We run a fleet of small robot arms in laboratories and light assembly, and two-finger grippers cannot use tools made for people. We want a dexterous five-finger robot hand, left-handed, that bolts to these arms.

1. Movement: 17 driven axes. The index finger also spreads at least 10° away from its neighbour, and the thumb turns to face the fingers.
2. Force: 10 N at each fingertip, and 2 kg carried in a friction grip.
3. Speed: the fingers go from flat to fully bent in 2 s, the thumb in 3 s.
4. Power loss: the arm's emergency stop cuts the supply. A held object of 1 kg must not fall.
5. Size: at most 270 mm from mounting face to longest fingertip, and 90 mm across the palm without the thumb. At most 1.1 kg.
6. Mounting: our adapter has a spigot 35 mm in diameter and 15.5 mm long, and a shoulder that seats on the hand's end face. Four M3 threads lie radially in the spigot at 90°, 9.5 mm from that face. A 3 mm locating hole lies in the spigot's end, 12.5 mm off centre on the palm side.
7. Supply: 24 V and 4 A at most (96 W), with CAN, through one M8 four-pin connector. No other cable may show outside the hand.
8. Sensing: every joint's position is known at switch-on without a reference move. Fingertips and palm feel contact.
9. Service: our technicians change a damaged finger without soldering.
10. Surroundings: dry indoor rooms. No splash or dust protection is needed.
11. Quantity and cost: 200 hands a year, at a build cost of no more than 8,000 euros each.

**Design reasoning**

## What 10 N at a fingertip costs each joint

The force acts on the pad, 16 mm past a finger's last hinge. With hinge spacings of 31.5 or 36 mm, the longest finger's base hinge has a lever of 36 + 36 + 16 = 88 mm, so 0.88 N m. The middle hinge sees 0.52 N m and the end hinge 0.16 N m. A straight thumb needs 1.04 N m at its base.

Held by the tips alone, a 2 kg object puts half its weight, 9.8 N, on the thumb, which balances all four fingers. Losing power must change nothing, so each axis has to lock without current.

## Seventeen drives that hold without current

| Option | At the brief's limits | Result |
|---|---|---|
| Tendons from motors in the palm | About 110 N in a cable on a pulley of 8 mm radius; 17 brakes; cables re-tensioned after a finger change | Loses on power loss and service |
| Gearhead on each hinge | 0.52 N m in an 8 mm gearhead is about 170 N at 3 mm radius on its last planets; brakes again | Loses on strength and cost |
| Motor, screw, nut and link to a crank | 66 to 240 N on a screw that locks itself | Chosen |

The small screw has a lead of 0.529 mm, a slope of 0.078 at its pitch diameter. With friction near 0.15 it cannot be driven back. Plain screws also save the price of 17 brakes.

## Folding a drive into a 36 mm segment

In line, a 21.5 mm gearmotor and 18.6 mm of screw need 40 mm, more than the longest finger segment. So the motor stands behind the screw, 6.3 mm away, and spur gears of 19 and 23 teeth join them. The finger becomes 17 mm wide and about 21 mm deep. Eleven of these drives sit in the digits, each bending a joint at one end of its own segment.

The lower segment already holds the middle joint's motor, so the fingers' base joints are driven from the palm. Five drives with 10 mm motors stand side by side there and move rods that rise to the knuckles. The sixth lies level below them and swings the thumb.

The index finger needs two motors for bending and spreading. A second crosswise drive in the same layer would meet the upright drives. Two parallel rods with ball links solve this: moving together they bend the finger, moving apart they swing it, and both share the grip load.

## Screw force needed and available

An 8 mm motor gives 1.43 mN m at its 0.32 A limit. Through 36:1, the spur pair and their losses that is 47 N mm. At 0.32 N mm per newton of thrust, the nut pulls 148 N. The end joints use 16:1 and the thumb's base 64:1. With 16:1 at the middle joints, the ring finger would press only about 4 N at full bend. With 16:1, the palm motors give 46 N mm, or 140 N.

| Joint | Needed for 10 N at the smallest crank arm | Available |
|---|---|---|
| Finger end | 0.16 N m / 3.9 mm = 41 N | 66 N |
| Finger middle, ring finger | 0.52 / 3.34 = 156 N | 162 N |
| Finger base, middle finger | 0.88 / 5.1 = 173 N | 219 N |
| Thumb end | 0.19 / 4.4 = 43 N | 66 N |
| Thumb middle | 0.50 / 4.8 = 104 N | 148 N |
| Thumb base | 1.04 / 7.1 = 146 N | 240 N |
| Thumb swing, pushed sideways | 0.88 / 6.4 = 137 N | 140 N |

The need is greatest near full bend, where the crank has turned past its best angle. A longer crank would need more stroke and a deeper finger. With 16:1, the middle, ring and little fingers would press only 8, 8.5 and 9 N with their bases at 85°. These three bases therefore have 25:1 gearheads, for 140 × 25/16 = 219 N, and 85° takes 1.3 s. The rods' press fits stand that pull: even 0.01 mm of their 0.03 mm interference gives 58 MPa on 45 mm², which holds 260 N at a friction of 0.1.

At 0.32 A the ring finger's middle joint would give 9.5 N at 85°. Its motor has a limit of 0.35 A, for 148 × 0.35/0.32 = 162 N; that is only 4% over the need at an assumed friction. The middle finger's middle joint needs 0.52 / 3.62 = 144 N of its 148 N, and those of the index and little fingers 0.475 / 3.34 = 142 N, so the force at all four fingertips is to be measured.

The thrust of gripping goes into ball bearings rated at about 590 N in the digits and 550 N in the palm, not into the gearheads. The most loaded link eye carries 240 N on 2.06 mm², or 117 MPa.

## Bright frames inside thin shells

The frames carry all drive forces and the shells only cover them, so a shell comes off without disturbing a hinge. At 200 hands a year, a casting tool for each shell would be spread over a few hundred pieces. Everything metal is therefore cut from bar or sheet. Two frame lengths serve nine of the ten segments below the tips, which keeps set-ups and cost down.

| Pieces | Material | Process and what it asks |
|---|---|---|
| Wrist, shells, tip bodies | Aluminium 6061-T6 | Milled, anodised; rounded inner corners |
| Palm frame, segment frames, drive brackets | Aluminium 7075-T6 | Milled, bores reamed |
| Finger roots, tip knuckles, thumb swivel | 42CrMo4 | Milled, tumbled, nickel plated |
| Lead screws, gears, swing pivots | 42CrMo4 | Turned; gears hobbed; reliefs behind threads |
| Nuts | Phosphor bronze | Milled, tapped |
| Flat links | Spring steel 301 | Cut from 1.5 mm sheet, eyes reamed |
| Cover under the thumb's arm | Spring steel 301 | Cut from 0.2 mm sheet |
| Push rods | Stainless 303 | Turned, ground |
| Hinge pins; crank pins | Stainless 420; 16MnCr5 | Turned, hardened, ground |
| Pads | Silicone | Moulded |

Gearmotors, thrust bearings, ball links, magnets, sensor films and connectors are bought.

## Position, touch and three wires per digit

Each nut carries a magnet past a Hall chip, so its position is known at switch-on. Films lie under the five tip pads and the palm pad. A small board beside each digit motor drives it and reads its chip, so only 12 V, ground and one serial line cross a joint. The last joint of each digit passes just the two wires of its film. The main board lies behind the palm drives and feeds each digit through its own fuse. The M8 connector sits in the back of the collar, where it can be reached with the hand mounted.

## Building it and changing a finger

1. Each drive is built and its end play set to 0.03 mm.
2. Segments are pinned together. Boards and motors then plug in, and the digit motors are strapped in from behind. Under the thumb's arm, a cover is glued over the wires.
3. The five finger drives go on the palm frame, then the fingers, and the rods are pinned.
4. The thumb with its swing drive, the wrist, palm shell, main board and back shell follow.

To change a finger, the back shell comes off. The finger is unplugged, its root released and its rod pin drilled out and replaced. The index has two such pins. The thumb comes off whole with its swing drive once step 4 is undone, with the hand off the arm; none of its pins is drilled.

## Check against the brief

| Need | Verdict |
|---|---|
| 17 axes, spread of 10° | Met: 15° away from the middle finger; the thumb swings through 85° to face the fingers |
| 10 N at each fingertip | Reached by calculation at the fingers' bases up to full bend, where the middle finger's has 219 N for a need of 173 N. Not yet shown at the fingers' middle joints, which have only 3 to 4% in hand at an assumed friction, nor at the thumb's swing with 2%; to be tested. If they fall short, the middle joints need a higher current limit, with their heat worked out again, and the swing needs the 25:1 gearhead, for 219 N |
| 2 kg in a friction grip | To be tested; needs friction of 0.25 with four fingers pressing 10 N each toward the palm, and 1.0 with only the thumb's 10 N against them |
| 2 s and 3 s | 1.7 s and 2.5 s at no-load motor speed; to be tested with friction |
| 1 kg held without power | Screws lock by calculation while the thread's friction stays above about 0.07, which grease may undercut; to be tested with grease and vibration. If a screw creeps, its drive needs a brake |
| 270 mm, 90 mm | Met: 240.5 mm and 81 mm |
| 1.1 kg | Estimated at 950 g; to be weighed |
| Adapter | Met: 35 mm socket, 16 mm deep for the 15.5 mm spigot, with a 3 mm pin 12.5 mm off centre on the palm side and four M3 screw holes 9.5 mm from the end face |
| 24 V, 4 A | One four-pin M8 connector carries the supply and CAN. 3.7 A by calculation with all motors stalled. All turning at their current limits at once could take 12 V × 8.5 A = 102 W, which is too much, so the controller holds the hand to 4 A from the supply; to be tested |
| No outside cable | Missed: short lengths of wire may show in the open joints. Sleeves would hide them but stiffen the joints: may those short lengths stay in sight? Under the thumb's arm, where three thin wires could be seen from below, a cover closes their groove |
| Position and touch | Met in layout; accuracy to be tested |
| Finger change | No soldering, but rod pins are drilled out and new ones flared between the neighbouring rods; to be tested. If technicians can't do this in place, the rods need screwed pins |
| Dry rooms | Met; the joints are open |
| 8,000 euros | Not costed: the bought and machined pieces must be quoted before release. Plain screws, shared frames and no casting tools serve it |

Weak spots:
- The figures for 10 N use the motors' current limit, for a second or two. While a finger moves, the controller holds its base to 1.0 N m at mid-stroke, which alone would leave about 9 N on the straight middle finger and 6 N at full bend. Once the tips press and the motors hardly turn, it allows every joint the full current limit; the motors' heat is to be tested.
- Play in pins and hinges lies beyond the sensors, and no spring takes it up. How far it lets each tip stray has still to be worked out.
- The index finger swings more than about 4° toward the middle finger only when the two are bent apart.

The model that follows has no sleeves over the wires in the open joints. It should not be released for manufacture before the question of these wires is answered.

design.py (build123d, millimetres) builds the pieces and their assembly, and ends with product, the parts list, where each made piece names the folder of its shop programs. Its other words: bodies: what moves as one, the first standing still; joins: how the copies of a body hold; joints: a tree, each at 0 in the pose drawn; loops: pins that close a linkage; couples: gears, screws, belts and cables; order: each copy with the way it comes from, and how far; show: about six seconds of the product at work; stands: false if it is held, hung or bolted down; mounted: what a wall, door or bench holds; set: formed after fitting; part_of: the larger machine; yearly: how many are made in a year; spec: the ratings, loads, sizes and flows of such a product; drives: what moves each axis; tools: tool points with their payload; harnesses: wires and cables with their ends, holds and runs, cut to length; tolerances: datums, sizes and fits that matter, by piece. Part 1 of 3:

FILE: design.py
"""Left five-finger robot hand with 17 screw drives in its fingers and palm."""
import functools
import math
from collections import defaultdict

from build123d import *


# Wrist
STUB_D, STUB_H, FLANGE_TOP, RIM_H = 45, 18.5, 22.5, 1.2
SOCKET_D, SOCKET_FLOOR = 35, 16  # 35 H7 for a spigot 15.5 long on the arm's adapter, which seats on the stub's end
RADIAL_Z, RADIAL_D, RADIAL_SINK, RADIAL_BORE = 9.5, 3.4, 6.8, (8, 0.8)  # four ISO 10642 M3 screws into that spigot, 6 from its end
CLOCK_Y, CLOCK_PIN, CLOCK_SEAT = -12.5, (3, 8), 4  # a dowel in the socket's floor lets the hand on one way only and takes its roll torque
FOOT_SCREW_X, FOOT_DOWEL_X, FOOT_Y, FOOT_HOLE, DOWEL_SEAT = (-27.5, -8, 8, 27.5), (-16, 16), 10.8, 8.2, 3.5
COLLAR_SCREW_Z, COLLAR_LUG = 38.6, (14, 17.5, 41)  # lug's width, front face and top
PLUG_Y, PLUG_Z, PLUG_HOLE = 21.5, 30, 12  # the inlet's seat on that lug and its hole in the back of the collar

# Palm. Rows: height, half width, y of the crown, y of the corner, reach of the corner's round along the side and across.
SEAM_Y, PALM_HALF, PALM_FACE, SIDE_WALL, FACE_WALL, BACK_WALL = 10, 40.5, -10, 1.6, 3, 2.4
PALM_ROWS = [(41, 35.5, -23, -13, 7, 10), (42.5, 35.9, -23.1, -13, 7, 10), (44.5, 37.1, -23.5, -13.2, 7, 9.5), (47, 38.8, -24.3, -13.7, 6.5, 8.5),
             (50, 39.9, -24.8, -14.4, 6, 7.5), (54, 40.4, -24, -14.8, 5.5, 6.5), (58, 40.5, -21.5, -14.1, 5, 5.5), (63, 40.5, -17.3, -12.7, 5, 5),
             (68, 40.5, -13.9, -11.5, 5, 5), (73.5, 40.5, -11.4, -10.6, 5, 5), (79, 40.5, -10, -10, 5, 5)]
BACK_ROWS = [(41, 35.5, 25, 18, 7, 10), (42.5, 35.9, 25, 18.3, 7, 10), (44.5, 37.1, 25.3, 19.3, 7, 10), (47, 38.8, 25.8, 20.9, 7, 9.5),
             (50, 39.9, 26.7, 22.8, 7, 9), (54, 40.4, 27.8, 24.6, 7, 8.5), (58, 40.5, 28.7, 26, 7, 8), (63, 40.5, 29.5, 27, 7, 7.5),
             (68, 40.5, 30.1, 27.6, 7, 7), (73.5, 40.5, 30.4, 27.9, 7, 7), (79, 40.5, 30.5, 28, 7, 7)]
RIM_Z, BACK_RIM_Z, STEP = 133.5, 141, 4.5
PAD_T, FILM_T = 1, 0.3
PAD_PROUD = 0.7  # a handle bears on the pad and not on the shell's rim
PALM_PAD = [(-34, 122, 9), (34, 122, 9), (34, 59.5, 9), (12, 59.5, 9), (-6, 79.6, 7), (-34, 79.6, 8)]
PALM_FILM, PALM_FILM_Z, FILM_HOLE = (56, 36), 101, (3.3, 116.5)
SLOT_Z, SLOT_H, SLOT_END, COLLAR_SEAM_Y = 42.3, 7, -4, (-3, -7)
SIDE_SCREW_Y, SIDE_SCREWS = 14, [(-1, 119), *((side, z) for side in (-1, 1) for z in (101.5, 96.5))]
POST_D, POSTS = 4.2, [(x, z) for x in (-12.85, 21.1) for z in (84, 112)]

# Palm frame and main board
PLATE_Y, GROOVE_Y, FOOT_BACK, RAIL_BACK, RAIL_W = 6.5, 7, 15, 17.5, 4
FRAME_HALF, FOOT_HALF, FOOT_TOP, WINDOW_Z = PALM_HALF - SIDE_WALL, 31, 32, (35.5, 58)
BOARD_Y, BOARD_T, BOARD_HALF, BOARD_Z, TAIL_X, TAIL_Z = 13, 1.6, 34, (63, 112), (18, 24), 32.5
BOARD_SCREWS = [(-26.8, 97), (1, 97), (21.1, 65.5), (-26.8, 78)]
TOP_SOCKETS = {"index": -20.1, "middle": -5.6, "film": 3.3, "ring": 12.2, "little": 29.5}
LOW_SOCKETS = {"index outer": -30.6, "index inner": -24.7, "thumb": -17.8, "thumb swing": -10.9, "middle": -5, "inlet": 1.6, "ring": 14.3, "little": 29}
INLET_Z, INLET_PITCH, INLET_PEG = BOARD_Z[0] + 12.9, 2.5, (9.68, 1.7)  # Molex Nano-Fit 105314: first pin, pitch, and its pegs' distance and holes
SOCKETS = {socket: f"J{k}" for k, socket in enumerate([("low", name) for name in LOW_SOCKETS] + [("top", name) for name in TOP_SOCKETS], 1)}

# Fingers: each segment has its own hinge at the origin, z along it, and bends toward -y.
SHORT, LONG, TIP_L = 31.5, 36, 24
KNUCKLE_Y, KNUCKLE_Z, INDEX_X, MIDDLE_X, PITCH = 8, 144.5, -26.8, -5.6, 17.8
FINGERS = {"index": (INDEX_X, KNUCKLE_Z, SHORT, SHORT), "middle": (MIDDLE_X, KNUCKLE_Z, LONG, LONG),
           "ring": (MIDDLE_X + PITCH, KNUCKLE_Z - STEP, SHORT, LONG), "little": (MIDDLE_X + 2 * PITCH, KNUCKLE_Z - 2 * STEP, SHORT, SHORT)}
HALF, FRONT, BACK, BACK_R = 8.5, -11.5, 9, 3
ROOM_X, ROOM_FRONT, ROOM_BACK, ROOM_R, BAY_X, BAY_FRONT = 7.6, -8.8, 8.1, 2, 5.5, -10.3
EAR_X, CHEEK_X, FORK_X, LUG_R, EYE_R = (4.1, 5.85), (6.2, 7.4), (0.85, 2.5), 3.2, 1.8
EAR_BEVEL, PIN_HEAD, PIN_CUP = 0.9, (2.4, 0.3), (1.3, 0.4)  # a crank pin's heads, and the cup in the end that is flared
HINGE_D, HINGE_SEAT, HINGE_BUSH_D, PIN_D, PIN_L, LINK_T, LINK_EYE_R = 3.5, 3, 4.5, 2, 5, 1.5, 1.7
PRESS, RUN = 0.02, 0.03  # interference and play, on a diameter
THRUST_PRESS = 0.03  # interference of a seat that carries a drive's thrust by its grip alone
LINK_PIN_D, LEAD_IN = PIN_D + PRESS / 2, 0.2  # a link's pin is a light press in both cheeks of its fork; a small seat's mouth is wider by the lead-in
CRANK, BASE_CRANK = (-4.6, 3.9), (-8.2, 5.6)
FORK_HOLLOW = (-6.6, 3.8)  # under a fork, between its cranks: at full bend it clears the tip of the screw below
SHELL_SCREW, HEAD_ROOM, OIL_HOLE, CROSS_Y, CROSS_SEAT, CROSS_PILOT = (2.8, 7), 2.1, (0.5, 2), -10.15, 5.6, 1.05
SEAT_Y, NAIL_Y, SHELF_Z, KNUCKLE_DECK, KNUCKLE_BACK, PAD_R, PAD_SLOPE, NAIL_SLOPE = 2.3, 3.3, 8.3, (4, 7), 6.3, 6, 20, {"finger": 7.5, "thumb": 10.5}
KNUCKLE_HALF, CORE_HALF, CORE_FACE, CORE_TOP, CORE_R, TIP_WAY = ROOM_X - 0.05, 4.5, -1.4, 21.5, 3, (3.05, -1.3)
TIP_ROOM = [(ROOM_BACK, 2.2), (7.3, 3.6), (KNUCKLE_BACK, KNUCKLE_DECK[1])]  # back and top of the room for the motor, its brush cap and the knuckle
SEAM_DEPTH, SEAM_IN = 0.25, 3.4  # the seam of the thumb's back covers is engraved so far from their back

# Short drive
MODULE, PINION_TEETH, GEAR_TEETH, GEAR_Z, PINION_W, GEAR_W = 0.3, 19, 23, 6, 1.8, 1.5
KEEPER_HEAD, KEEPER_FLATS, KEEPER_THREAD, KEEPER_RELIEF, KEEPER_L = (5, 0.5), 4, (1.6, 0.2), (1.35, 1.1), 3  # diameters with height, pitch or width
SMALL_THRUST, BIG_THRUST = (3, 8, 3.5), (4, 8, 3.5)  # bore, outside and height of the thrust ball bearings F3-8M and F4-8M
KEEPER_Z = GEAR_Z + KEEPER_HEAD[1]
THRUST_Z, DECK_T = KEEPER_Z + GEAR_W, 1.8
DECK = (THRUST_Z + SMALL_THRUST[2], THRUST_Z + SMALL_THRUST[2] + DECK_T)
SCREW_Y, NUT_PIN_Y, GUIDE_X, GUIDE_Y, GUIDE_PLAY = -2.5, -6.7, 4.6, (-5.6, -3.6), 0.05
PRONG_X, PRONG_FRONT, PRONG_TOP, BAY_R, POCKET_R = 3.6, -8.2, 24.6, 3.1, 1.55
TIE_Y, TIE_Z, NECK_Y, RIB_Z, POST_Y, SIDE_R, SLOT_Y = (-LUG_R, -1.1), (2.1, 5.7), -6.8, 8.7, (0.3, 5.8), 1.3, -3.2
MOTOR_Y, DECK_Y = SCREW_Y + MODULE * (PINION_TEETH + GEAR_TEETH) / 2, (ROOM_FRONT + 0.1, ROOM_BACK - 0.1)
MOTOR_D, BRUSH_CAP, PILOT_D, BOSS_D, SHAFT_D, SHAFT_FLAT = 8, (6.4, 1.5), 6, 4, 2, 0.7
GEARMOTORS = {"End": (16, 21.5), "Middle": (36, 21.5), "Thumb": (64, 24.5)}  # ratio, and length without the nose that holds the output bearings
STRAP, STRAP_GAP, STRAP_HOLE, STRAP_SCREW = (14.5, 3.2, 1.2), 0.1, 1.7, (5.6, DECK[0] + 0.15)  # the motor's strap; its screws draw it down by the gap
PILOT_FLAT, SEAT_MOUTH = POST_Y[1] + STRAP_GAP - MOTOR_Y, (6.3, 0.8)  # the mouth's width, and how far behind the motor's axis it ends
SHORT_BUSH = (SMALL_THRUST[0], 4, DECK_T - 0.1, 4.6, 0.3)  # bore, seat, its length, flange and its thickness
SHORT_THREAD, SHORT_LEAD, SHORT_RELIEF, SCREW_TOP, SCREW_SLOT = 2.515, 0.529, (1.8, 0.9), 25.3, 0.4  # No. 3-48 UNC; a relief's diameter and width
FLATS_Z, TAIL_FLATS, TAIL_BORE, END_PLAY = (KEEPER_Z + 0.2, THRUST_Z + 0.3), 2.5, 3.7, 0.03  # the flats leave the keeper 0.2 to adjust either way
COLLAR_D, COLLAR_Z = 4.4, (DECK[1] + SHORT_BUSH[4] + END_PLAY, DECK[1] + 0.75)
NUT_HALF, NUT_Z, NUT_FOOT, RUNNER_X, RUNNER_END = 2.9, (-2, 3), -2.9, (4.8, 7.3), -6.5  # heights from the link pin
MAGNET, MAGNET_AT = (1.5, 5), (2.5, SCREW_Y + 0.2)
SHORT_LINK, WIRE_WAY, WAY_D, TIP_WAY_D = 11.1, (3.6, 1.1), 1.95, 2
GUARD, LINER = (1.9, 1.5, 7.7), (1.9, 1.7, 3)  # outside, bore and length
WAY_DEPTH = GUARD[2] + 2
JOINT_BOARD, TAPE = (10.8, 14.7, 0.8), (10.8, 14.7, 0.1)
JOINT_BOARD_AT = (1.9, DECK[1] + JOINT_BOARD[1] / 2)  # it stands on the deck, which fixes its Hall chip along the stroke
HALL_CHIP, TAIL_PADS, NEXT_SOCKET, MOTOR_SOCKET = (3.2, -1.6), (1.1, -4.3), (2.4, 1.9), (-2.85, 4.4)  # on the board: toward the front, and toward the tip
SLIM_SOCKET, SLIM_PLUG = (4.5, 4.7, 1.2), (3.6, 3.8, 0.95)  # Molex Pico-EZmate Slim, two ways
PLUG_ROOM, MAGNET_LEAD = 2.4, 1.5  # in the thumb's lower bay the sockets face the deck, so the board stands off it, and the magnet out of its nut

# Long drive: z from the gearmotor's face
BIG_MOTOR_D, BIG_MOTOR_L, NOSE_D, BRACKET_W, SPINE_Y = 10, 26, 7, 10, 4.5
PALM_GEARS = {"Palm": 16, "Base": 25}  # ratios, each in two stages of the same length; 25:1 bends the middle, ring and little fingers at their bases
HUB, HUB_D, SET_SCREW_Z = (3, 7), 6, 5
SHIM = (4.2, 8, 0.15)  # chosen from 0.04 to 0.26, in steps of 0.02, after the stack is measured and before the collar is pressed
MOTOR_SHELF, BEARING_SHELF, GUIDE_SHELF, BRACKET_L, BRACKET_SCREW_Z = (0, 2.5), (HUB[1] + BIG_THRUST[2] + SHIM[2], 13), (39.6, 42.4), 48, (5.8, 45.4)
LONG_BUSH = (BIG_THRUST[0], 6, BEARING_SHELF[1] - BEARING_SHELF[0] - 0.1, 7, 0.4)  # it ends inside its shelf, so that the shim bears on the shelf
LONG_THREAD, LONG_LEAD, LONG_RELIEF, LONG_TOP = 3, 0.6, (2.2, 1.1), 36
RING_SEAT, RING_D, RING_Z = 3.5, 5.8, (BEARING_SHELF[1] + LONG_BUSH[4] + END_PLAY, 15.4)  # the screw's collar
TONGUE_SLOT, TONGUE_R = (17.6, 39.4), 1.3  # the slot's lower end stops the nut short of the turning collar
ROD_NUT_Z, ROD_NUT_H, ROD_SEAT, TONGUE_W, TONGUE_L, ROD_NUT_HALF = 30, 7.5, 3.5, 4.5, 5, 4.2
ROD_D, ROD_PIN_Z, BASE_LINK, BALL_X = 5, 60, 11, 6.7
BUSH_D, BUSH_L, BUSH_FLANGE, SLIDE_D = 6, 2.8, 0.5, ROD_D - PRESS  # what runs in a bush is less by as much as pressing closes its bore
PALM_MAGNET, MAGNET_SEAT, MAGNET_WAY = (3, 5), 2, (19.8, 37.2)  # the magnet stands out of its nut, through a slot in the palm frame
MAGNET_ROOM = (20, 26, 9.4)  # that of the thumb's swing passes the window's corner: from and to in x, and the floor
PIVOT_PLAY, PIVOT_SEAT, PIVOT_HEAD, PIVOT_KEY = 0.15, 7, (7.6, 1.2), (2.5, 2.2)  # the thumb's pivot stands so deep in its boss; the hexagon socket
PIVOT_THREAD, PIVOT_RELIEF, PIVOT_HOLE = (3, 0.5), (2.3, 0.9), 14.8
SWING_Z, ROOT_BASE, ROOT_LEG, ROOT_SCREW = -8, (-10, -7), (4.5, -17), (4, -14)
SWING_DRIVE, END_SHELF, SWING_NUT_Z, SWING_PIN_Y, SWING_LINK = (-5, 0, 29), (35, 37.5), (-2.2, 4), -4, 36
SWING_SCREWS = [(-2.6, BRACKET_SCREW_Z[0]), (2.6, BRACKET_SCREW_Z[0]), (0, 26.5)]
GUIDE_ROD_D, GUIDE_ROD_L, SLIDER_L, SLIDER_W, SLIDER_Y = 4, 40, 19.5, 6, (-2, 6)  # the slider meets the first shelf before the nut meets the collar

# Thumb
PIVOT, THUMB_HINGE, THUMB_L, THUMB_LEAN, THUMB_BEND, TIP_LEAN, TIP_RISE = (-16, -12), (-51.2, -36.5, 54.7), 54, 27, 18, 14, 3
THUMB_MID, THUMB_HALF, THUMB_STEP, THUMB_SCREWS = GEAR_Z - 0.15, 11, 7.3, [(3, 9.3), (-6.8, 9.3)]
THUMB_BAY, THUMB_GUARD = 2 * THUMB_MID + THUMB_L - SHORT, (*GUARD[:2], 2 * (DECK[1] - THUMB_MID))  # the lower bay is longer by a gear stage
THUMB_LINK = SHORT_LINK + THUMB_BAY - SHORT
ARM_Z, HUB_Z, HUB_R, HEAD_TOP, SWING_LINK_Z = (40, 44.5), 35, 4.6, THUMB_HINGE[2] - 3.9, 37.5
SWING_CRANK, THUMB_CRANK, GUIDE_ROD, HEAD_FLOOR = (5.5, 6.9), (8, 0.3), (SWING_DRIVE[2] - SWING_LINK_Z, 1), HEAD_TOP - 2.1
NECK_X, RELIEF_X, RELIEF_END = 1, 3.9, 0.8  # the swivel's neck beside its hinge; the reliefs by the thumb's thrust bearings
ARM_WAY = [(THUMB_HINGE[0] - PIVOT[0], THUMB_HINGE[1] - PIVOT[1] + TIP_WAY[0]), (-19, -6), (-13, -6), (-4.2, 4.6)]
GROOVE_COVER, COVER_END = (4, 0.2), (-8, 0)  # width and thickness of the cover under the arm; it ends inside the palm

X, Y, Z = Vector(1, 0, 0), Vector(0, 1, 0), Vector(0, 0, 1)
UP = (Align.CENTER, Align.CENTER, Align.MIN)


# ---------------------------------------------------------------- sketches and features that many pieces share
def outline(points):
    """A polygon; a third number rounds that corner."""
    with BuildSketch() as sketch:
        with BuildLine():
            Polyline([p[:2] for p in points], close=True)
        make_face()
        for u, v, *radius in points:
            if radius and radius[0]:
                fillet(sketch.vertices().sort_by_distance((u, v, 0))[0], radius[0])
    return sketch.sketch


def box(u, v, radius=0):
    return outline([(u[0], v[0], radius), (u[1], v[0], radius), (u[1], v[1], radius), (u[0], v[1], radius)])


def disc(at, radius):
    with BuildSketch() as sketch:
        with Locations(at):
            Circle(radius)
    return sketch.sketch


def slot(start, end, width):
    with BuildSketch() as sketch:
        SlotCenterPoint(((start[0] + end[0]) / 2, (start[1] + end[1]) / 2), end, width)
    return sketch.sketch


def both(half):
    return -half, half


def pair(span):
    """A span on the right and its mirror on the left."""
    return span, (-span[1], -span[0])


def extrude_x(sketch, span, mode=Mode.ADD):
    """A side view (y, z), extruded over a span of x."""
    extrude(Plane.YZ.offset(span[0]) * sketch, span[1] - span[0], dir=X, mode=mode)


def extrude_y(sketch, span, mode=Mode.ADD):
    """A front view (x, z), extruded over a span of y."""
    extrude(Plane.XZ.offset(-span[0]) * sketch, span[1] - span[0], dir=Y, mode=mode)


def extrude_z(sketch, span, mode=Mode.ADD):
    """A plan (x, y), extruded over a span of z."""
    extrude(Plane.XY.offset(span[0]) * sketch, span[1] - span[0], dir=Z, mode=mode)


def revolve_z(points, mode=Mode.ADD):
    """A half section (radius, z), revolved."""
    revolve(Plane.XZ * outline(points), Axis.Z, mode=mode)


def hole(at, along, d, depth, sink=0):
    """A hole from a point on a face; sink is the diameter of its countersink or lead-in."""
    with Locations(Plane(at, z_dir=along)):
        Cylinder(d / 2, depth, align=UP, mode=Mode.SUBTRACT)
        if sink:
            Cone(sink / 2, d / 2, (sink - d) / 2, align=UP, mode=Mode.SUBTRACT)


def cross_hole(at, d):
    extrude_x(disc(at, d / 2), both(2 * HALF), Mode.SUBTRACT)


# ---------------------------------------------------------------- segment frames
def prong_plan():
    """The prongs are broad, since the link pulls beside the screw and tilts the nut against them."""
    with BuildSketch() as plan:
        add([box(span, (PRONG_FRONT, GUIDE_Y[0])) for span in pair((PRONG_X, CHEEK_X[0]))])
        add(box(both(CHEEK_X[0]), (GUIDE_Y[1] - BAY_R, ROOM_BACK), BAY_R), mode=Mode.SUBTRACT)
    return plan.sketch


def hinge_seats():
    for side in (-1, 1):
        hole((side * EAR_X[1], 0, 0), -side * X, HINGE_SEAT, EAR_X[1], HINGE_SEAT + LEAD_IN)


def ear_bevels():
    """They lead the wires in between the ears."""
    extrude_y(outline([(side * (EAR_X[0] + out), EAR_BEVEL - LUG_R - out) for side, out in ((-1, 0), (-1, 1), (1, 1), (1, 0))]), both(BACK), Mode.SUBTRACT)


def motor_seat():
    """A reamed cradle with a wider mouth."""
    return disc((0, MOTOR_Y), PILOT_D / 2) + slot((0, MOTOR_Y + SEAT_MOUTH[1]), (0, 2 * BACK), SEAT_MOUTH[0])


def add_drive_bay(length, floor=None):
    """The deck that seats gearmotor and screw, and two cheeks that end in the next hinge's lugs; with the prongs before them they guide the nut,
    whose runners pass through the deck. The gearmotor's seat is open behind. Below the deck, the frame may be solid down to a floor."""
    extrude_z(box(both(ROOM_X), (ROOM_FRONT, POST_Y[1])), (floor or DECK[0], DECK[1]))
    cheek = [(PRONG_FRONT, DECK[0]), (PRONG_FRONT, PRONG_TOP), (GUIDE_Y[1], PRONG_TOP), (GUIDE_Y[1], length - 4.3), (-LUG_R, length - 2), (-LUG_R, length + LUG_R, 3.1),
             (LUG_R, length + LUG_R, 3.1), (LUG_R, length - 2, 2), (DECK_Y[1], length - 7), (DECK_Y[1], DECK[1] + 3), (POST_Y[1], DECK[1] + 0.8, SIDE_R), (POST_Y[1], DECK[0])]
    for span in pair(CHEEK_X):
        extrude_x(outline(cheek), span)
    extrude_z(prong_plan(), (DECK[1], PRONG_TOP))
    for span in pair((GUIDE_X, ROOM_X)):
        extrude_x(slot((sum(GUIDE_Y) / 2, DECK[1] + RUNNER_END - NUT_FOOT - 0.2), (sum(GUIDE_Y) / 2, PRONG_TOP), GUIDE_Y[1] - GUIDE_Y[0]), span, Mode.SUBTRACT)
    hole((0, SCREW_Y, DECK[1]), -Z, SHORT_BUSH[1], DECK_T, SHORT_BUSH[1] + LEAD_IN)
    extrude_z(motor_seat(), DECK, Mode.SUBTRACT)
    for x in both(STRAP_SCREW[0]):
        hole((x, POST_Y[1], STRAP_SCREW[1]), -Y, 1.6, 4)
    hole((*WIRE_WAY, DECK[1]), -Z, WAY_D, WAY_DEPTH)
    cross_hole((0, length), HINGE_BUSH_D)


def bearing_way():
    """The thrust bearing slides in from behind, under the deck and up to the rib."""
    return box(both(EAR_X[0]), (THRUST_Z, DECK[0]), POCKET_R)


def trim_to_shell():
    extrude_z(box(both(ROOM_X), DECK_Y, ROOM_R), both(2 * LONG), Mode.INTERSECT)


def segment_frame(length):
    """Below the deck hang the hinge ears and a fork with two crank holes: the near one for a finger link, the far one for a push rod's.
    A tie joins the fork to the ears, so that the link's pull goes straight to the hinge."""
    with BuildPart() as frame:
        post = [(POST_Y[1], DECK[1]), (TIE_Y[1], DECK[1]), (TIE_Y[1], DECK[0]), (POST_Y[0], DECK[0], SIDE_R), (POST_Y[0], TIE_Z[1], SIDE_R)]
        extrude_x(outline([(-LUG_R, -LUG_R, 3.1), (LUG_R, -LUG_R, 3.1), (LUG_R, 1.5, 2), (POST_Y[1], 4.5), *post, (TIE_Y[0], TIE_Z[1])]), both(EAR_X[1]))
        extrude_x(outline([(POST_Y[1], 5), *post, (TIE_Y[1], TIE_Z[1]), (TIE_Y[1], 5)]), both(ROOM_X))
        extrude_z(box(both(EAR_X[0]), (TIE_Y[1], 2 * BACK), POCKET_R), (0, DECK[1]), Mode.SUBTRACT)
        extrude_z(box(both(EAR_X[0]), both(BACK)), (-2 * LUG_R, TIE_Z[0]), Mode.SUBTRACT)
        extrude_x(outline([(ROOM_FRONT, RIB_Z), (NECK_Y, RIB_Z), (NECK_Y, DECK[0], SIDE_R), (GUIDE_Y[1], DECK[0]), (GUIDE_Y[1], DECK[1]), (ROOM_FRONT, DECK[1])]), both(ROOM_X))
        add_drive_bay(length)
        extrude_y(bearing_way(), (NECK_Y, BACK), Mode.SUBTRACT)
        ear_bevels()
        trim_to_shell()
        extrude_x(outline([(TIE_Y[0], TIE_Z[0]), (TIE_Y[0], TIE_Z[1]), (NECK_Y, TIE_Z[1], SIDE_R), (NECK_Y, RIB_Z), (DECK_Y[0], RIB_Z), (DECK_Y[0], 7.7), (-10, 6.6, 1.5),
                           (-10, FORK_HOLLOW[1], 1.5), (*FORK_HOLLOW, SIDE_R), (-5.7, TIE_Z[0], 1.5)]), both(FORK_X[1]))
        extrude_z(slot((0, FRONT), (0, SLOT_Y), 2 * FORK_X[0]), (0, RIB_Z), Mode.SUBTRACT)
        hinge_seats()
        for crank in (CRANK, BASE_CRANK):
            cross_hole(crank, PIN_D)
        for side in (-1, 1):
            hole((side * ROOM_X, *SHELL_SCREW), -side * X, 1.6, ROOM_X, HEAD_ROOM)
    return frame.part


def make_short_frame():
    return segment_frame(SHORT)


def make_long_frame():
    return segment_frame(LONG)


def gear_room(reliefs):
    """Between the thumb's two decks; in front, reliefs in its corners let the thrust bearings in."""
    span = (2 * THUMB_MID - DECK[0], DECK[0])
    with BuildSketch() as room:
        add(box(both(EAR_X[0]), span, POCKET_R))
        if reliefs:
            add([slot((-RELIEF_X, z), (RELIEF_X, z), 2 * SIDE_R) for z in (span[0] + SIDE_R, span[1] - SIDE_R)])
    return room.sketch


def make_thumb_frame():
    """Two drive bays back to back: the upper one bends the thumb's middle joint, the lower one its base"""
    with BuildPart() as frame:
        add_drive_bay(THUMB_BAY, THUMB_MID)
        mirror(about=Plane.XY.offset(THUMB_MID), mode=Mode.REPLACE)
        add_drive_bay(SHORT, THUMB_MID)
        extrude_y(gear_room(True), (FRONT, RELIEF_END), Mode.SUBTRACT)
        extrude_y(gear_room(False), (RELIEF_END, BACK), Mode.SUBTRACT)
        trim_to_shell()
        for side in (-1, 1):
            for y, z in THUMB_SCREWS:
                hole((side * ROOM_X, y, z), -side * X, 1.6, 3.8, HEAD_ROOM)
    return frame.part


def make_tip_knuckle():
    with BuildPart() as knuckle:
        extrude_z(outline([(-KNUCKLE_HALF, -LUG_R), (KNUCKLE_HALF, -LUG_R), (KNUCKLE_HALF, KNUCKLE_BACK, ROOM_R), (-KNUCKLE_HALF, KNUCKLE_BACK, ROOM_R)]), KNUCKLE_DECK)
        for span in pair(EAR_X):
            extrude_x(outline([(-LUG_R, -LUG_R, 3.1), (LUG_R, -LUG_R, 3.1), (LUG_R, KNUCKLE_DECK[0]), (-LUG_R, KNUCKLE_DECK[0])]), span)
        extrude_x(outline([(-2.4, 2.1), (-2.4, KNUCKLE_DECK[1]), (-6.4, KNUCKLE_DECK[1], 1.5), (-6.4, 2.1, EYE_R)]), both(FORK_X[1]))
        extrude_z(slot((0, -8), (0, -2.3), 2 * FORK_X[0]), (0, KNUCKLE_DECK[1]), Mode.SUBTRACT)
        ear_bevels()
        hinge_seats()
        cross_hole(CRANK, PIN_D)
        hole((*TIP_WAY, KNUCKLE_DECK[1]), -Z, TIP_WAY_D, 3)
        hole((0, KNUCKLE_BACK, sum(KNUCKLE_DECK) / 2), -Y, 1.6, 3.5)
    return knuckle.part


def add_root_lugs(bottom, front, back):
    for span in pair(CHEEK_X):
        extrude_x(outline([(front, bottom), (back, bottom), (LUG_R, -1), (LUG_R, LUG_R, 3.1), (-LUG_R, LUG_R, 3.1), (-LUG_R, -1)]), span)
    cross_hole((0, 0), HINGE_BUSH_D)


def make_root_bracket():
    """Stands on the palm frame's edge and is screwed to its back."""
    plate = SEAM_Y - KNUCKLE_Y
    with BuildPart() as bracket:
        extrude_x(outline([(-1.5, ROOT_BASE[0]), (plate, ROOT_BASE[0]), (plate, ROOT_LEG[1]), ROOT_LEG, (ROOT_LEG[0], ROOT_BASE[1]), (-1.5, ROOT_BASE[1])]), both(CHEEK_X[1]))
        add_root_lugs(ROOT_BASE[1], -1.5, ROOT_LEG[0])
        for x in both(ROOT_SCREW[0]):
            hole((x, ROOT_LEG[0], ROOT_SCREW[1]), -Y, 2.2, 3)
    return bracket.part


def make_index_yoke():
    """The cross of the index finger's base: it swings on a pivot along y and carries the bending hinge."""
    with BuildPart() as yoke:
        extrude_y(outline([(-CHEEK_X[1], -4), (-CHEEK_X[1], -8), (-3, -12.2, 3), (3, -12.2, 3), (CHEEK_X[1], -8), (CHEEK_X[1], -4)]), both(2))
        add_root_lugs(-4, -2, 2)
        hole((0, 2, SWING_Z), -Y, PIVOT_THREAD[0], 4)
    return yoke.part


# ---------------------------------------------------------------- segment shells, in left and right halves
# Skins: span of z, radius of the front edge, bow of the back, y of the front at both ends
SKINS = {"index": ((-6, SHORT), 4, 0.7, (FRONT, FRONT)), "middle": ((-6, LONG), 4, 0.7, (FRONT, FRONT)), "ring": ((-6, SHORT), 4, 0.7, (FRONT, FRONT)),
         "short middle": ((-7, SHORT), 5, 0.3, (FRONT, FRONT)), "long middle": ((-7, LONG), 5, 0.3, (FRONT, FRONT)),
         "thumb middle": ((-7, SHORT), 3, 1, (-14, -9.4)), "thumb base": ((SHORT - THUMB_L - 5, SHORT), 3, 2.6, (FRONT, FRONT))}
CROSS_Z = {"index": 12, "middle": 14, "ring": 14, "thumb middle": 14, "thumb base": 16.5}
OIL_HOLES = {"short middle": [OIL_HOLE], "long middle": [OIL_HOLE], "finger": [OIL_HOLE], "thumb": [OIL_HOLE, (2.2, 1.2), (0.1, -0.6), (-2.3, 5), (5, -2.9)],
             "thumb middle": [(4.5, 2.5), (2.7, 3), (3, 0.2), (6, -2.4)], "thumb base": [(5, SHORT - THUMB_L - 1), (6, 2), (-5, SHORT - THUMB_L - 2.8)]}
NOTCH_X, BALL_ROOM_X, STEP_R = 4, 4.4, 2


def shell_blank(kind, half=HALF):
    """The right half of a segment's skin: straight in front, bowed behind, with both long edges rounded."""
    span, front_r, belly, front = SKINS[kind]
    with BuildPart() as blank:
        with BuildSketch(Plane.YZ):
            with BuildLine():
                Polyline((BACK, span[0]), (front[0], span[0]), (front[1], span[1]), (BACK, span[1]))
                ThreePointArc((BACK, span[1]), (BACK + belly, sum(span) / 2), (BACK, span[0]))
            make_face()
        extrude(amount=half, dir=X)
        for end, radius in ((0, front_r), (-1, BACK_R)):
            fillet(blank.faces().sort_by(Axis.X)[-1].edges().sort_by(Axis.Y)[end], radius)
    return blank.part


def hollow_shell(side_view, bays=(), bay_x=BAY_X):
    """Trims the skin to its side view and cuts the room for the frame; bays thin the front wall where a crank or nut passes."""
    extrude_x(outline(side_view), (0, THUMB_HALF), Mode.INTERSECT)
    extrude_z(box(both(ROOM_X), (ROOM_FRONT, ROOM_BACK), ROOM_R), both(2 * LONG), Mode.SUBTRACT)
    for span in bays:
        extrude_x(box((BAY_FRONT, 0), span, 1.6), (0, bay_x), Mode.SUBTRACT)


def engrave(path):
    """A V groove along a path on a side face."""
    with BuildSketch(Plane(path @ 0, x_dir=X, z_dir=path % 0), mode=Mode.PRIVATE) as section:
        RegularPolygon(SEAM_DEPTH, 4)
    sweep(section.sketch, path, mode=Mode.SUBTRACT)


def shell_seams(kind):
    """The back cover's seam on each side face of a thumb shell's right half."""
    (start, end), _, belly, _ = SKINS[kind]
    y, step = BACK - SEAM_IN, (THUMB_STEP - start) / (end - start)
    arc = lambda x: Edge.make_three_point_arc((x, y, start), (x, y + belly, (start + end) / 2), (x, y, end))
    return {"thumb middle": [arc(HALF)], "thumb base": [arc(THUMB_HALF).trim(0, step), arc(HALF).trim(step + 0.04, 1)]}.get(kind, [])


def shell_screws(kind):
    return THUMB_SCREWS if kind == "thumb base" else [SHELL_SCREW]


def drill_shell(kind, side):
    """Seams, side screws, oil holes over the hinge, and the cross screw that draws the left half to the right one."""
    cross_z = CROSS_Z.get(kind)
    for seam in shell_seams(kind):
        engrave(seam)
    for y, z in shell_screws(kind):
        hole((HALF, y, z), -X, 1.8, 2, 3.1)
    for at in OIL_HOLES.get(kind, ()):
        cross_hole(at, 1.2)
    if cross_z and side > 0:
        hole((0, CROSS_Y, cross_z), X, CROSS_PILOT, 3.2)
    elif cross_z:
        hole((0, CROSS_Y, cross_z), X, 1.3, CROSS_SEAT)
        hole((CROSS_SEAT, CROSS_Y, cross_z), X, 2, 4)
    if side < 0:
        mirror(about=Plane.YZ, mode=Mode.REPLACE)


EAR = [(12, -4.4), (-5.6, -5.6, 5), (-5.6, 5.5, 2)]


def proximal_shell(finger, side):
    length = FINGERS[finger][2]
    view = [(12, 4.5), (5, -4, 5), (-4.4, -4, 3.8), (-4.4, 2.6, 1.6), (-12, 5), (-12, length - 18), (-11.1, length - 10.9), (-6, length - 8), (0, length - 6.1), (12, length - 4.8)]
    with BuildPart() as shell:
        add(shell_blank(finger))
        hollow_shell(view, [(-5, 8.6), (length - 15, length)])
        if finger == "index":  # room for the ball links
            extrude_x(slot(BASE_CRANK, (-16, BASE_CRANK[1] + 1), 7.2), (BALL_ROOM_X, HALF), Mode.SUBTRACT)
        else:  # the link swings out through this notch
            extrude_x(box((-16, -7), (-5, 8.6), 1.6), (0, NOTCH_X), Mode.SUBTRACT)
        if finger == "middle":
            extrude_x(disc((FRONT - 5, 8.5), 6), (0, NOTCH_X), Mode.SUBTRACT)
        drill_shell(finger, side)
    return shell.part


def middle_shell(kind, side):
    length = SKINS[kind][0][1]
    view = [*EAR, (-8.8, 8.2), (-12, 13.6), (-12, length - 8.6), (-8.2, length - 5.7), (12, length - 5)]
    with BuildPart() as shell:
        add(shell_blank(kind))
        hollow_shell(view)
        drill_shell(kind, side)
    return shell.part


def thumb_middle_shell(side):
    view = [(12, -3.6), (-4.4, -4.6, 4), (-4.4, 5, 2), (-8.8, 8.2), (-13, 13.6), (-13, SHORT - 9), (-5, SHORT - 5.4), (12, SHORT - 5)]
    with BuildPart() as shell:
        add(shell_blank("thumb middle"))
        hollow_shell(view)
        drill_shell("thumb middle", side)
    return shell.part


def thumb_base_shell(side):
    hinge, span = SHORT - THUMB_L, SKINS["thumb base"][0]
    view = [(15, hinge - 4.3), (-11.6, hinge - 4.3, 4.8), (-11.6, SHORT - 7.6), (-6, SHORT - 4.9), (3, SHORT - 4.9), (15, SHORT - 3.8)]
    with BuildPart() as shell:
        add(shell_blank("thumb base", THUMB_HALF))
        extrude_y(outline([(0, span[0]), (THUMB_HALF, span[0]), (THUMB_HALF, THUMB_STEP, STEP_R), (0, THUMB_STEP)]), both(20), Mode.INTERSECT)
        add(shell_blank("thumb base"))
        hollow_shell(view, [(hinge - 8, hinge + 14), (SHORT - 12, SHORT)], CHEEK_X[0])
        drill_shell("thumb base", side)
    return shell.part


def make_index_shell_left():
    return proximal_shell("index", -1)


def make_index_shell_right():
    return proximal_shell("index", 1)


def make_long_proximal_shell_left():
    return proximal_shell("middle", -1)


def make_long_proximal_shell_right():
    return proximal_shell("middle", 1)


def make_short_proximal_shell_left():
    return proximal_shell("ring", -1)


def make_short_proximal_shell_right():
    return proximal_shell("ring", 1)


def make_long_middle_shell_left():
    return middle_shell("long middle", -1)


def make_long_middle_shell_right():
    return middle_shell("long middle", 1)


def make_short_middle_shell_left():
    return middle_shell("short middle", -1)


def make_short_middle_shell_right():
    return middle_shell("short middle", 1)


def make_thumb_middle_shell_left():
    return thumb_middle_shell(-1)


def make_thumb_middle_shell_right():
    return thumb_middle_shell(1)


def make_thumb_base_shell_left():
    return thumb_base_shell(-1)


def make_thumb_base_shell_right():
    return thumb_base_shell(1)


# ---------------------------------------------------------------- fingertips
def lozenge(y, radius, slope, way):
    """A round-ended slab of a finger's width whose face leans in toward the tip and is rounded all about; way is +1 for the nail, -1 for the pad."""
    normal = Vector(0, way * math.cos(math.radians(slope)), math.sin(math.radians(slope)))
    face = Plane(Vector(0, y, TIP_L - radius) + normal * radius, x_dir=-way * X, z_dir=normal)
    with BuildPart() as slab:
        with BuildSketch(face):
            with Locations((0, radius - 25)):
                SlotOverall(50, 2 * HALF, rotation=90)
        extrude(amount=-22)
        fillet(slab.faces().sort_by(Axis((0, 0, 0), normal))[-1].edges(), radius)
    return slab.part


def tip_head(slope):
    """The nail, the shelf under the pad and the core that backs the tactile film."""
    with BuildPart() as head:
        add(lozenge(NAIL_Y, BACK_R, slope, 1))
        extrude_z(outline([(-HALF, CORE_FACE - PAD_R, PAD_R), (HALF, CORE_FACE - PAD_R, PAD_R), (HALF, 15), (-HALF, 15)]), both(30), Mode.INTERSECT)
        extrude_x(box((-15, SEAT_Y), (SHELF_Z, 30)), both(HALF), Mode.SUBTRACT)
        add(tip_core())
    return head.part


def tip_core(skin=0):
    """Its face runs up and over its round end, so that the film lies under the pad's tip as well as its flat; skin: with the film on it."""
    face, top, end = CORE_FACE - skin, CORE_TOP + skin, CORE_TOP + FILM_T + 0.2
    with BuildPart() as core:
        extrude_x(outline([(face, SHELF_Z), (SEAT_Y, SHELF_Z), (SEAT_Y, top), (face, top, CORE_R + skin)]), both(CORE_HALF))
        extrude_y(outline([(-CORE_HALF, 0), (CORE_HALF, 0), (CORE_HALF, end, CORE_R), (-CORE_HALF, end, CORE_R)]), both(BACK), Mode.INTERSECT)
    return core.part


THUMB_HEAD = Pos(0, 0, TIP_RISE) * Rot(-TIP_LEAN, 0, 0)
TIP_SCREW_SEAT = 7.8
TIP_SINK = (TIP_SCREW_SEAT + 0.45, sum(KNUCKLE_DECK) / 2)


def nail_seam(side):
    """The seam of the thumb's back cover runs on beside its nail."""
    nail = THUMB_HEAD * Pos(side * HALF, NAIL_Y, TIP_L - BACK_R) * Rot(NAIL_SLOPE["thumb"], 0, 0)
    return Edge.make_line(*((nail * Pos(0, BACK_R - SEAM_IN, z)).position for z in (-29, -2)))


def tip_body(head, kind):
    with BuildPart() as tip:
        add(head * tip_head(NAIL_SLOPE[kind]))
        extrude_x(outline([(15, -4.3), (-4.9, -4.9, 4.6), (-4.9, 3.5, 2), (-8, 7.5), (-8, 30), (15, 30)]), both(HALF), Mode.INTERSECT)
        for back, top in TIP_ROOM:
            extrude_z(box(both(ROOM_X), (-15, back), ROOM_R), (-8, top), Mode.SUBTRACT)
        for at in OIL_HOLES[kind]:
            cross_hole(at, 1.2)
        if kind == "thumb":
            for side in (-1, 1):
                engrave(nail_seam(side))
        film_foot = (head * Pos(*TIP_WAY, SHELF_Z)).position
        extrude_z(slot((TIP_WAY[0], TIP_WAY[1] - 0.2), (TIP_WAY[0], film_foot.Y), 1.8), (KNUCKLE_DECK[1], film_foot.Z + 0.8), Mode.SUBTRACT)
        hole((0, *TIP_SINK), -Y, 1.8, 2.5, 4)
        hole((0, *TIP_SINK), Y, 4.1, 4)
    return tip.part


def make_finger_tip():
    return tip_body(Pos(), "finger")


def make_thumb_tip():
    return tip_body(THUMB_HEAD, "thumb")


def make_tip_pad():
    with BuildPart() as pad:
        add(lozenge(SEAT_Y, PAD_R, PAD_SLOPE, -1))
        extrude_x(box((-15, SEAT_Y), (SHELF_Z, 30)), both(2 * HALF), Mode.INTERSECT)
        add(tip_core(FILM_T), mode=Mode.SUBTRACT)
    return pad.part


def make_tip_film():
    with BuildPart() as film:
        add(tip_core(FILM_T))
        add(tip_core(), mode=Mode.SUBTRACT)
    return film.part


# ---------------------------------------------------------------- short drive
def gear_outline(teeth):
    pitch = MODULE * teeth / 2
    base, root, tip = pitch * math.cos(math.radians(20)), pitch - 1.25 * MODULE, pitch + MODULE
    involute = lambda r: math.sqrt((r / base) ** 2 - 1) - math.acos(base / r)
    half = lambda r: (math.pi * MODULE / 2 - 0.03) / (2 * pitch) + involute(pitch) - involute(max(r, base))
    flank = lambda r, k, side: Vector(r, 0).rotate(Axis.Z, 360 * k / teeth + side * math.degrees(half(r)))
    with BuildSketch() as sketch:
        with BuildLine():
            for k in range(teeth):
                for side in (-1, 1):
                    Line(flank(root, k, side), flank(base, k, side))
                    ThreePointArc(*(flank(r, k, side) for r in (base, pitch, tip)))
                Line(flank(tip, k, -1), flank(tip, k, 1))
                Line(flank(root, k, 1), flank(root, k + 1, -1))
        make_face()
    return sketch.sketch


def shaft_section(play=0):
    """The gearmotors' shaft with its flat."""
    return disc((0, 0), (SHAFT_D + play) / 2) & box(both(SHAFT_D), (-SHAFT_FLAT - play / 2, SHAFT_D))


def make_pinion():
    """It slips over the shaft's flat and is bonded there on the bench."""
    with BuildPart() as pinion:
        extrude_z(gear_outline(PINION_TEETH), (0, PINION_W))
        extrude_z(shaft_section(RUN), (0, PINION_W), Mode.SUBTRACT)
    return pinion.part


def tail_section(play=0):
    """The short screw's tail with its two flats."""
    return disc((0, 0), (SHORT_BUSH[0] - PRESS + play) / 2) & box(both(COLLAR_D), both((TAIL_FLATS + play) / 2))


def make_screw_gear():
    """It drives the screw by the two flats of its tail, and lies between the keeper and the thrust bearing, either way up."""
    with BuildPart() as gear:
        extrude_z(gear_outline(GEAR_TEETH), (0, GEAR_W))
        extrude_z(tail_section(PRESS), (0, GEAR_W), Mode.SUBTRACT)
    return gear.part


def make_gear_keeper():
    """It carries the screw's pull and sets its end play; no torque passes through it. Tweezers hold its flats while the screw is turned down onto it
    until the play is gone, and back by three teeth of the gear, which gives 0.03. Thread lock keeps that. Its head's face is at z = 0."""
    head, r, neck = KEEPER_HEAD[0] / 2, KEEPER_THREAD[0] / 2, KEEPER_RELIEF[0] / 2
    with BuildPart() as keeper:
        revolve_z([(0, -KEEPER_HEAD[1]), (head, -KEEPER_HEAD[1]), (head, 0), (neck, 0), (neck, KEEPER_RELIEF[1]), (r, KEEPER_RELIEF[1]), (r, KEEPER_L - 0.15), (r - 0.15, KEEPER_L), (0, KEEPER_L)])
        extrude_z(box(both(KEEPER_FLATS / 2), both(KEEPER_HEAD[0])), both(KEEPER_L), Mode.INTERSECT)
    return keeper.part


def make_short_screw():
    """Gripping pulls it, through keeper and gear, against the thrust bearing; opening pushes its collar onto the bush. Its top has a slot for a screwdriver."""
    r, neck, journal, foot = SHORT_THREAD / 2, SHORT_RELIEF[0] / 2, (SHORT_BUSH[0] - PRESS) / 2, COLLAR_Z[1] + SHORT_RELIEF[1]
    with BuildPart() as screw:
        revolve_z([(0, FLATS_Z[0]), (journal - 0.15, FLATS_Z[0]), (journal, FLATS_Z[0] + 0.15), (journal, COLLAR_Z[0]), (COLLAR_D / 2, COLLAR_Z[0]), (COLLAR_D / 2, COLLAR_Z[1]),
                   (neck, COLLAR_Z[1]), (neck, foot), (r, foot), (r, SCREW_TOP - 0.3), (r - 0.3, SCREW_TOP), (0, SCREW_TOP)])
        for span in pair((TAIL_FLATS / 2, COLLAR_D)):
            extrude_z(box(span, both(COLLAR_D)), FLATS_Z, Mode.SUBTRACT)
        hole((0, 0, FLATS_Z[0]), Z, KEEPER_THREAD[0], TAIL_BORE)
        extrude_z(box(both(SCREW_SLOT / 2), both(COLLAR_D)), (SCREW_TOP - SCREW_SLOT, SCREW_TOP), Mode.SUBTRACT)
    return screw.part


def make_motor_strap():
    """A leaf across the flat of the gearmotor's pilot. Screwed down at both ends, it presses the pilot into its seat with about 370 N and keeps it from turning."""
    with BuildPart() as strap:
        extrude_z(box(both(STRAP[0] / 2), both(STRAP[1] / 2), 1), (0, STRAP[2]))
        for x in both(STRAP_SCREW[0]):
            hole((x, 0, 0), Z, STRAP_HOLE, STRAP[2])
    return strap.part


def make_finger_nut():
    """Its long runners slide in the cheeks' slots, in PTFE grease, and take the tilt of the link in its fork. A bar magnet in a groove along its side passes the Hall chip.
    If it overruns, its feet land on the deck before it reaches the screw's collar."""
    wing = (GUIDE_Y[0] + GUIDE_PLAY / 2, GUIDE_Y[1] - GUIDE_PLAY / 2)
    right = [(1.6, -0.45), (NUT_HALF, -1.1), (NUT_HALF, wing[1], 0.8), (RUNNER_X[1], wing[1]), (RUNNER_X[1], wing[0]), (FORK_X[1], wing[0]), (FORK_X[1], NUT_PIN_Y - EYE_R)]
    with BuildPart() as nut:
        extrude_z(outline(right + [(-p[0], *p[1:]) for p in reversed(right)]), (RUNNER_END, NUT_Z[1]))
        for half, top in ((RUNNER_X[0], NUT_FOOT), (NUT_HALF, NUT_Z[0])):
            extrude_z(box(both(half), both(BACK)), (RUNNER_END, top), Mode.SUBTRACT)
        extrude_z(slot((0, -10), (0, NUT_PIN_Y + LINK_T), 2 * FORK_X[0]), NUT_Z, Mode.SUBTRACT)
        extrude_z(disc((0, SCREW_Y), SHORT_THREAD / 2), NUT_Z, Mode.SUBTRACT)
        cross_hole((NUT_PIN_Y, 0), PIN_D)
        for side in (-1, 1):  # the thumb's lower nut stands on its head
            extrude_z(slot((side * MAGNET_AT[0], MAGNET_AT[1]), (side * HALF, MAGNET_AT[1]), MAGNET[0] + 0.1), (NUT_FOOT, NUT_Z[1]), Mode.SUBTRACT)
    return nut.part


def link(length, bow):
    """A flat link along x; a bow takes it round the end of the screw."""
    with BuildPart() as bar:
        with BuildSketch():
            if bow:
                SlotArc(Edge.make_three_point_arc((0, 0), (length / 2, bow), (length, 0)), 2.3)
            else:
                SlotCenterPoint((length / 2, 0), (length, 0), 2.6)
            with Locations((0, 0), (length, 0)):
                Circle(LINK_EYE_R)
                Circle((PIN_D + RUN) / 2, mode=Mode.SUBTRACT)
        extrude(amount=LINK_T / 2, both=True)
    return bar.part


def make_short_link():
    return link(SHORT_LINK, 1.1)


def make_long_link():
    return link(SHORT_LINK + LONG - SHORT, 1.1)


def make_thumb_link():
    return link(THUMB_LINK, 0)


def make_base_link():
    return link(BASE_LINK, 0)


def make_swing_link():
    return link(SWING_LINK, 0)


def flanged_bush(bore, outside, length, flange_d, flange):
    """The flange lies below z = 0."""
    r, seat = (bore + RUN) / 2, (outside + PRESS) / 2
    with BuildPart() as bush:
        revolve_z([(r, -flange), (flange_d / 2, -flange), (flange_d / 2, 0), (seat, 0), (seat, length - 0.3), (seat - 0.15, length), (r + LEAD_IN / 2, length), (r, length - LEAD_IN / 2)])
    return bush.part


HINGE_BUSH, ROD_BUSH = (HINGE_D, HINGE_BUSH_D, CHEEK_X[1] - CHEEK_X[0], 5.6, 0.3), (ROD_D, BUSH_D, BUSH_L, 7.6, BUSH_FLANGE)


def make_hinge_bush():
    return flanged_bush(*HINGE_BUSH)


def make_rod_bush():
    return flanged_bush(*ROD_BUSH)


def make_small_screw_bush():
    return flanged_bush(*SHORT_BUSH)


def make_large_screw_bush():
    return flanged_bush(*LONG_BUSH)


# Hardened pins: diameter and length
HINGE_SHANK, HINGE_JOURNAL, BALL_BAR = (HINGE_SEAT + PRESS / 2, EAR_X[1] - EAR_X[0]), (HINGE_D - PRESS / 2, 1.65), (PIN_D + 0.015, 16)
PIN_LEAD, HINGE_PULL = 0.15, 1.6


def make_hinge_pin():
    """It is pressed into the ear up to its shoulder, at z = 0, and the shell covers its end: it can walk neither way. It is tapped for a puller.
    The pins go in before the motor does, with a plain spacer between the ears."""
    shank, journal, bore = HINGE_SHANK[0] / 2, HINGE_JOURNAL[0] / 2, HINGE_PULL / 2
    with BuildPart() as pin:
        revolve_z([(bore, -HINGE_SHANK[1]), (shank - PIN_LEAD, -HINGE_SHANK[1]), (shank, PIN_LEAD - HINGE_SHANK[1]), (shank, 0), (journal, 0), (journal, HINGE_JOURNAL[1]), (bore, HINGE_JOURNAL[1])])
    return pin.part

def headed_pin(flared):
    """A headed pin for a fork that lies between z = 0 and its length. Its middle is case-hardened; its cupped end stays soft and is flared over the far cheek."""
    r, head, cup, rim = LINK_PIN_D / 2, PIN_HEAD[0] / 2, PIN_CUP[0] / 2, PIN_HEAD[1]
    straight = rim * (head ** 2 - cup ** 2) / (r ** 2 - cup ** 2)
    end = [(cup, -rim), (head, -rim), (head, 0), (r, 0)] if flared else [(cup, -straight), (r - 0.1, -straight), (r, 0.2 - straight)]
    with BuildPart() as pin:
        revolve_z([(0, PIN_CUP[1] - rim), (cup, PIN_CUP[1] - rim), *end, (r, PIN_L), (head, PIN_L), (head, PIN_L + rim), (0, PIN_L + rim)])
    return pin.part


def make_crank_pin():
    return headed_pin(True)


def make_ball_bar():
    with BuildPart() as bar:
        Cylinder(BALL_BAR[0] / 2, BALL_BAR[1], align=UP)
        chamfer(bar.edges().filter_by(GeomType.CIRCLE), PIN_LEAD)
    return bar.part


def make_joint_board():
    with BuildPart() as board:
        Box(*JOINT_BOARD, align=UP)
    return board.part


def make_board_tape():
    """It insulates the board's back from the cheek and holds it there, and can be peeled off."""
    with BuildPart() as tape:
        Box(*TAPE, align=UP)
    return tape.part


# ---------------------------------------------------------------- long drive
def drive_bracket(length, shelves, screws):
    """A spine with three shelves that are bored in line; the gearmotor's nose is screwed into the first with thread lock."""
    with BuildPart() as bracket:
        extrude_z(box(both(BRACKET_W / 2), (SPINE_Y, GROOVE_Y)), (0, length))
        for shelf, d in zip(shelves, (NOSE_D, BUSH_D, BUSH_D)):
            extrude_z(box(both(BRACKET_W / 2), (-4.6, SPINE_Y)), shelf)
            extrude_z(disc((0, 0), d / 2), shelf, Mode.SUBTRACT)
        for x, z in screws:
            hole((x, GROOVE_Y, z), -Y, 2, GROOVE_Y - SPINE_Y)
        chamfer(bracket.edges().filter_by(Axis.Z).group_by(Axis.Y)[0], 2)
    return bracket.part


def make_drive_bracket():
    with BuildPart() as bracket:
        add(drive_bracket(BRACKET_L, (MOTOR_SHELF, BEARING_SHELF, GUIDE_SHELF), [(0, z) for z in BRACKET_SCREW_Z]))
        extrude_y(box(both(TONGUE_W / 2 + 0.1), TONGUE_SLOT, TONGUE_R), (SPINE_Y, GROOVE_Y), Mode.SUBTRACT)
    return bracket.part


def make_swing_bracket():
    """Its outer shelves have ears for the guide rod, which slips through the first and is pressed into the last."""
    with BuildPart() as bracket:
        add(drive_bracket(END_SHELF[1], (MOTOR_SHELF, BEARING_SHELF, END_SHELF), SWING_SCREWS))
        for shelf, d in ((MOTOR_SHELF, GUIDE_ROD_D + RUN), (END_SHELF, GUIDE_ROD_D - PRESS)):
            extrude_z(box((GUIDE_ROD[0] - 3.5, -BRACKET_W / 2), (SLIDER_Y[0], SPINE_Y)), shelf)
            extrude_z(disc(GUIDE_ROD, d / 2), shelf, Mode.SUBTRACT)
    return bracket.part


def make_long_screw():
    """Gripping pulls its hub against the thrust bearing. It steps down from journal to collar seat to thread, so that each part passes freely to its place."""
    r, neck, seat, journal, foot = LONG_THREAD / 2, LONG_RELIEF[0] / 2, (RING_SEAT + THRUST_PRESS) / 2, (LONG_BUSH[0] - PRESS) / 2, RING_Z[1] + LONG_RELIEF[1]
    with BuildPart() as screw:
        revolve_z([(0, HUB[0]), (HUB_D / 2, HUB[0]), (HUB_D / 2, HUB[1]), (journal, HUB[1]), (journal, RING_Z[0]), (seat, RING_Z[0]), (seat, RING_Z[1] - 0.3), (seat - 0.15, RING_Z[1]),
                   (neck, RING_Z[1]), (neck, foot), (r, foot), (r, LONG_TOP - 0.3), (r - 0.3, LONG_TOP), (0, LONG_TOP)])
        hole((0, 0, HUB[0]), Z, SHAFT_D + 0.05, 4.2, 2.65)
        hole((0, -HUB_D / 2, SET_SCREW_Z), Y, 1.6, HUB_D)
    return screw.part


def make_screw_collar():
    """It is pressed against the journal's shoulder, which with the chosen shim leaves the end play, and bears on the bush only while the joint opens."""
    with BuildPart() as collar:
        Cylinder(RING_D / 2, RING_Z[1] - RING_Z[0], align=UP)
        hole((0, 0, 0), Z, RING_SEAT, RING_Z[1] - RING_Z[0], RING_SEAT + LEAD_IN)
    return collar.part


def make_rod_nut():
    """The push rod is pressed into its top; its tongue runs in the bracket's slot and carries the magnet."""
    half = ROD_NUT_HALF
    with BuildPart() as nut:
        extrude_z(outline([(-half, -half, 3), (half, -half, 3), (half, SPINE_Y - 0.1), (-half, SPINE_Y - 0.1)]), (0, ROD_NUT_H))
        extrude_y(box(both(TONGUE_W / 2), ((ROD_NUT_H - TONGUE_L) / 2, (ROD_NUT_H + TONGUE_L) / 2), TONGUE_R), (0, GROOVE_Y - 0.2))
        hole((0, 0, ROD_NUT_H), -Z, ROD_D - THRUST_PRESS, ROD_NUT_H - ROD_SEAT, ROD_D + 0.6)
        hole((0, 0, 0), Z, LONG_THREAD, ROD_SEAT)
        hole((0, GROOVE_Y - 0.2, ROD_NUT_H / 2), -Y, PALM_MAGNET[0] + 0.05, MAGNET_SEAT)
    return nut.part


def make_swing_nut():
    """Lies along the level screw, with -x up. Its link pulls far off the screw, so a long slider on the guide rod takes the moment."""
    level, (front, back), (start, end) = GUIDE_ROD[0], SLIDER_Y, SWING_NUT_Z
    top, foot = level - SLIDER_W / 2, level + SLIDER_W / 2
    with BuildPart() as nut:
        fork = [(top, front), (level - FORK_X[1], front - 0.5), (level - FORK_X[1], -6), (level + FORK_X[1], -6), (level + FORK_X[1], -2.5)]
        extrude_z(outline([(3.2, -2.5, 2), (3.2, 3.2, 2), (foot, 3.2), (foot, back), (top, back), *fork]), SWING_NUT_Z)
        extrude_z(box((top, foot), SLIDER_Y), (end - SLIDER_L, start))
        extrude_z(box((level - FORK_X[0], level + FORK_X[0]), (-8, front)), SWING_NUT_Z, Mode.SUBTRACT)
        hole((0, 0, end), -Z, LONG_THREAD, end - start)
        hole((*GUIDE_ROD, end), -Z, GUIDE_ROD_D + RUN, SLIDER_L)
        hole((level - FORK_X[1], SWING_PIN_Y, 0), X, PIN_D, PIN_L, PIN_D + LEAD_IN)
        hole((level, back, 0), -Y, PALM_MAGNET[0] + 0.05, MAGNET_SEAT)
    return nut.part


ROD_PIN = ROD_PIN_Z - ROD_NUT_Z - ROD_SEAT
ROD_L, ROD_BORE, ROD_FORK, BALL_FORK = ROD_PIN + 2, (3.4, 18.5), (2 * FORK_X[0], 2.2), (2.6, 3.2)


def push_rod(gap, below):
    """A ground tube that passes over its screw without touching it, forked for the link."""
    r, slide, seat = ROD_D / 2, SLIDE_D / 2, ROD_NUT_H - ROD_SEAT
    with BuildPart() as rod:
        revolve_z([(0, 0), (r - 0.3, 0), (r, 0.8), (r, seat), (slide, seat), (slide, ROD_L - 0.3), (r - 0.3, ROD_L), (0, ROD_L)])
        hole((0, 0, 0), Z, *ROD_BORE)
        extrude_y(box(both(gap / 2), (ROD_PIN - below, ROD_L)), both(ROD_D), Mode.SUBTRACT)
        cross_hole((0, ROD_PIN), PIN_D)
    return rod.part
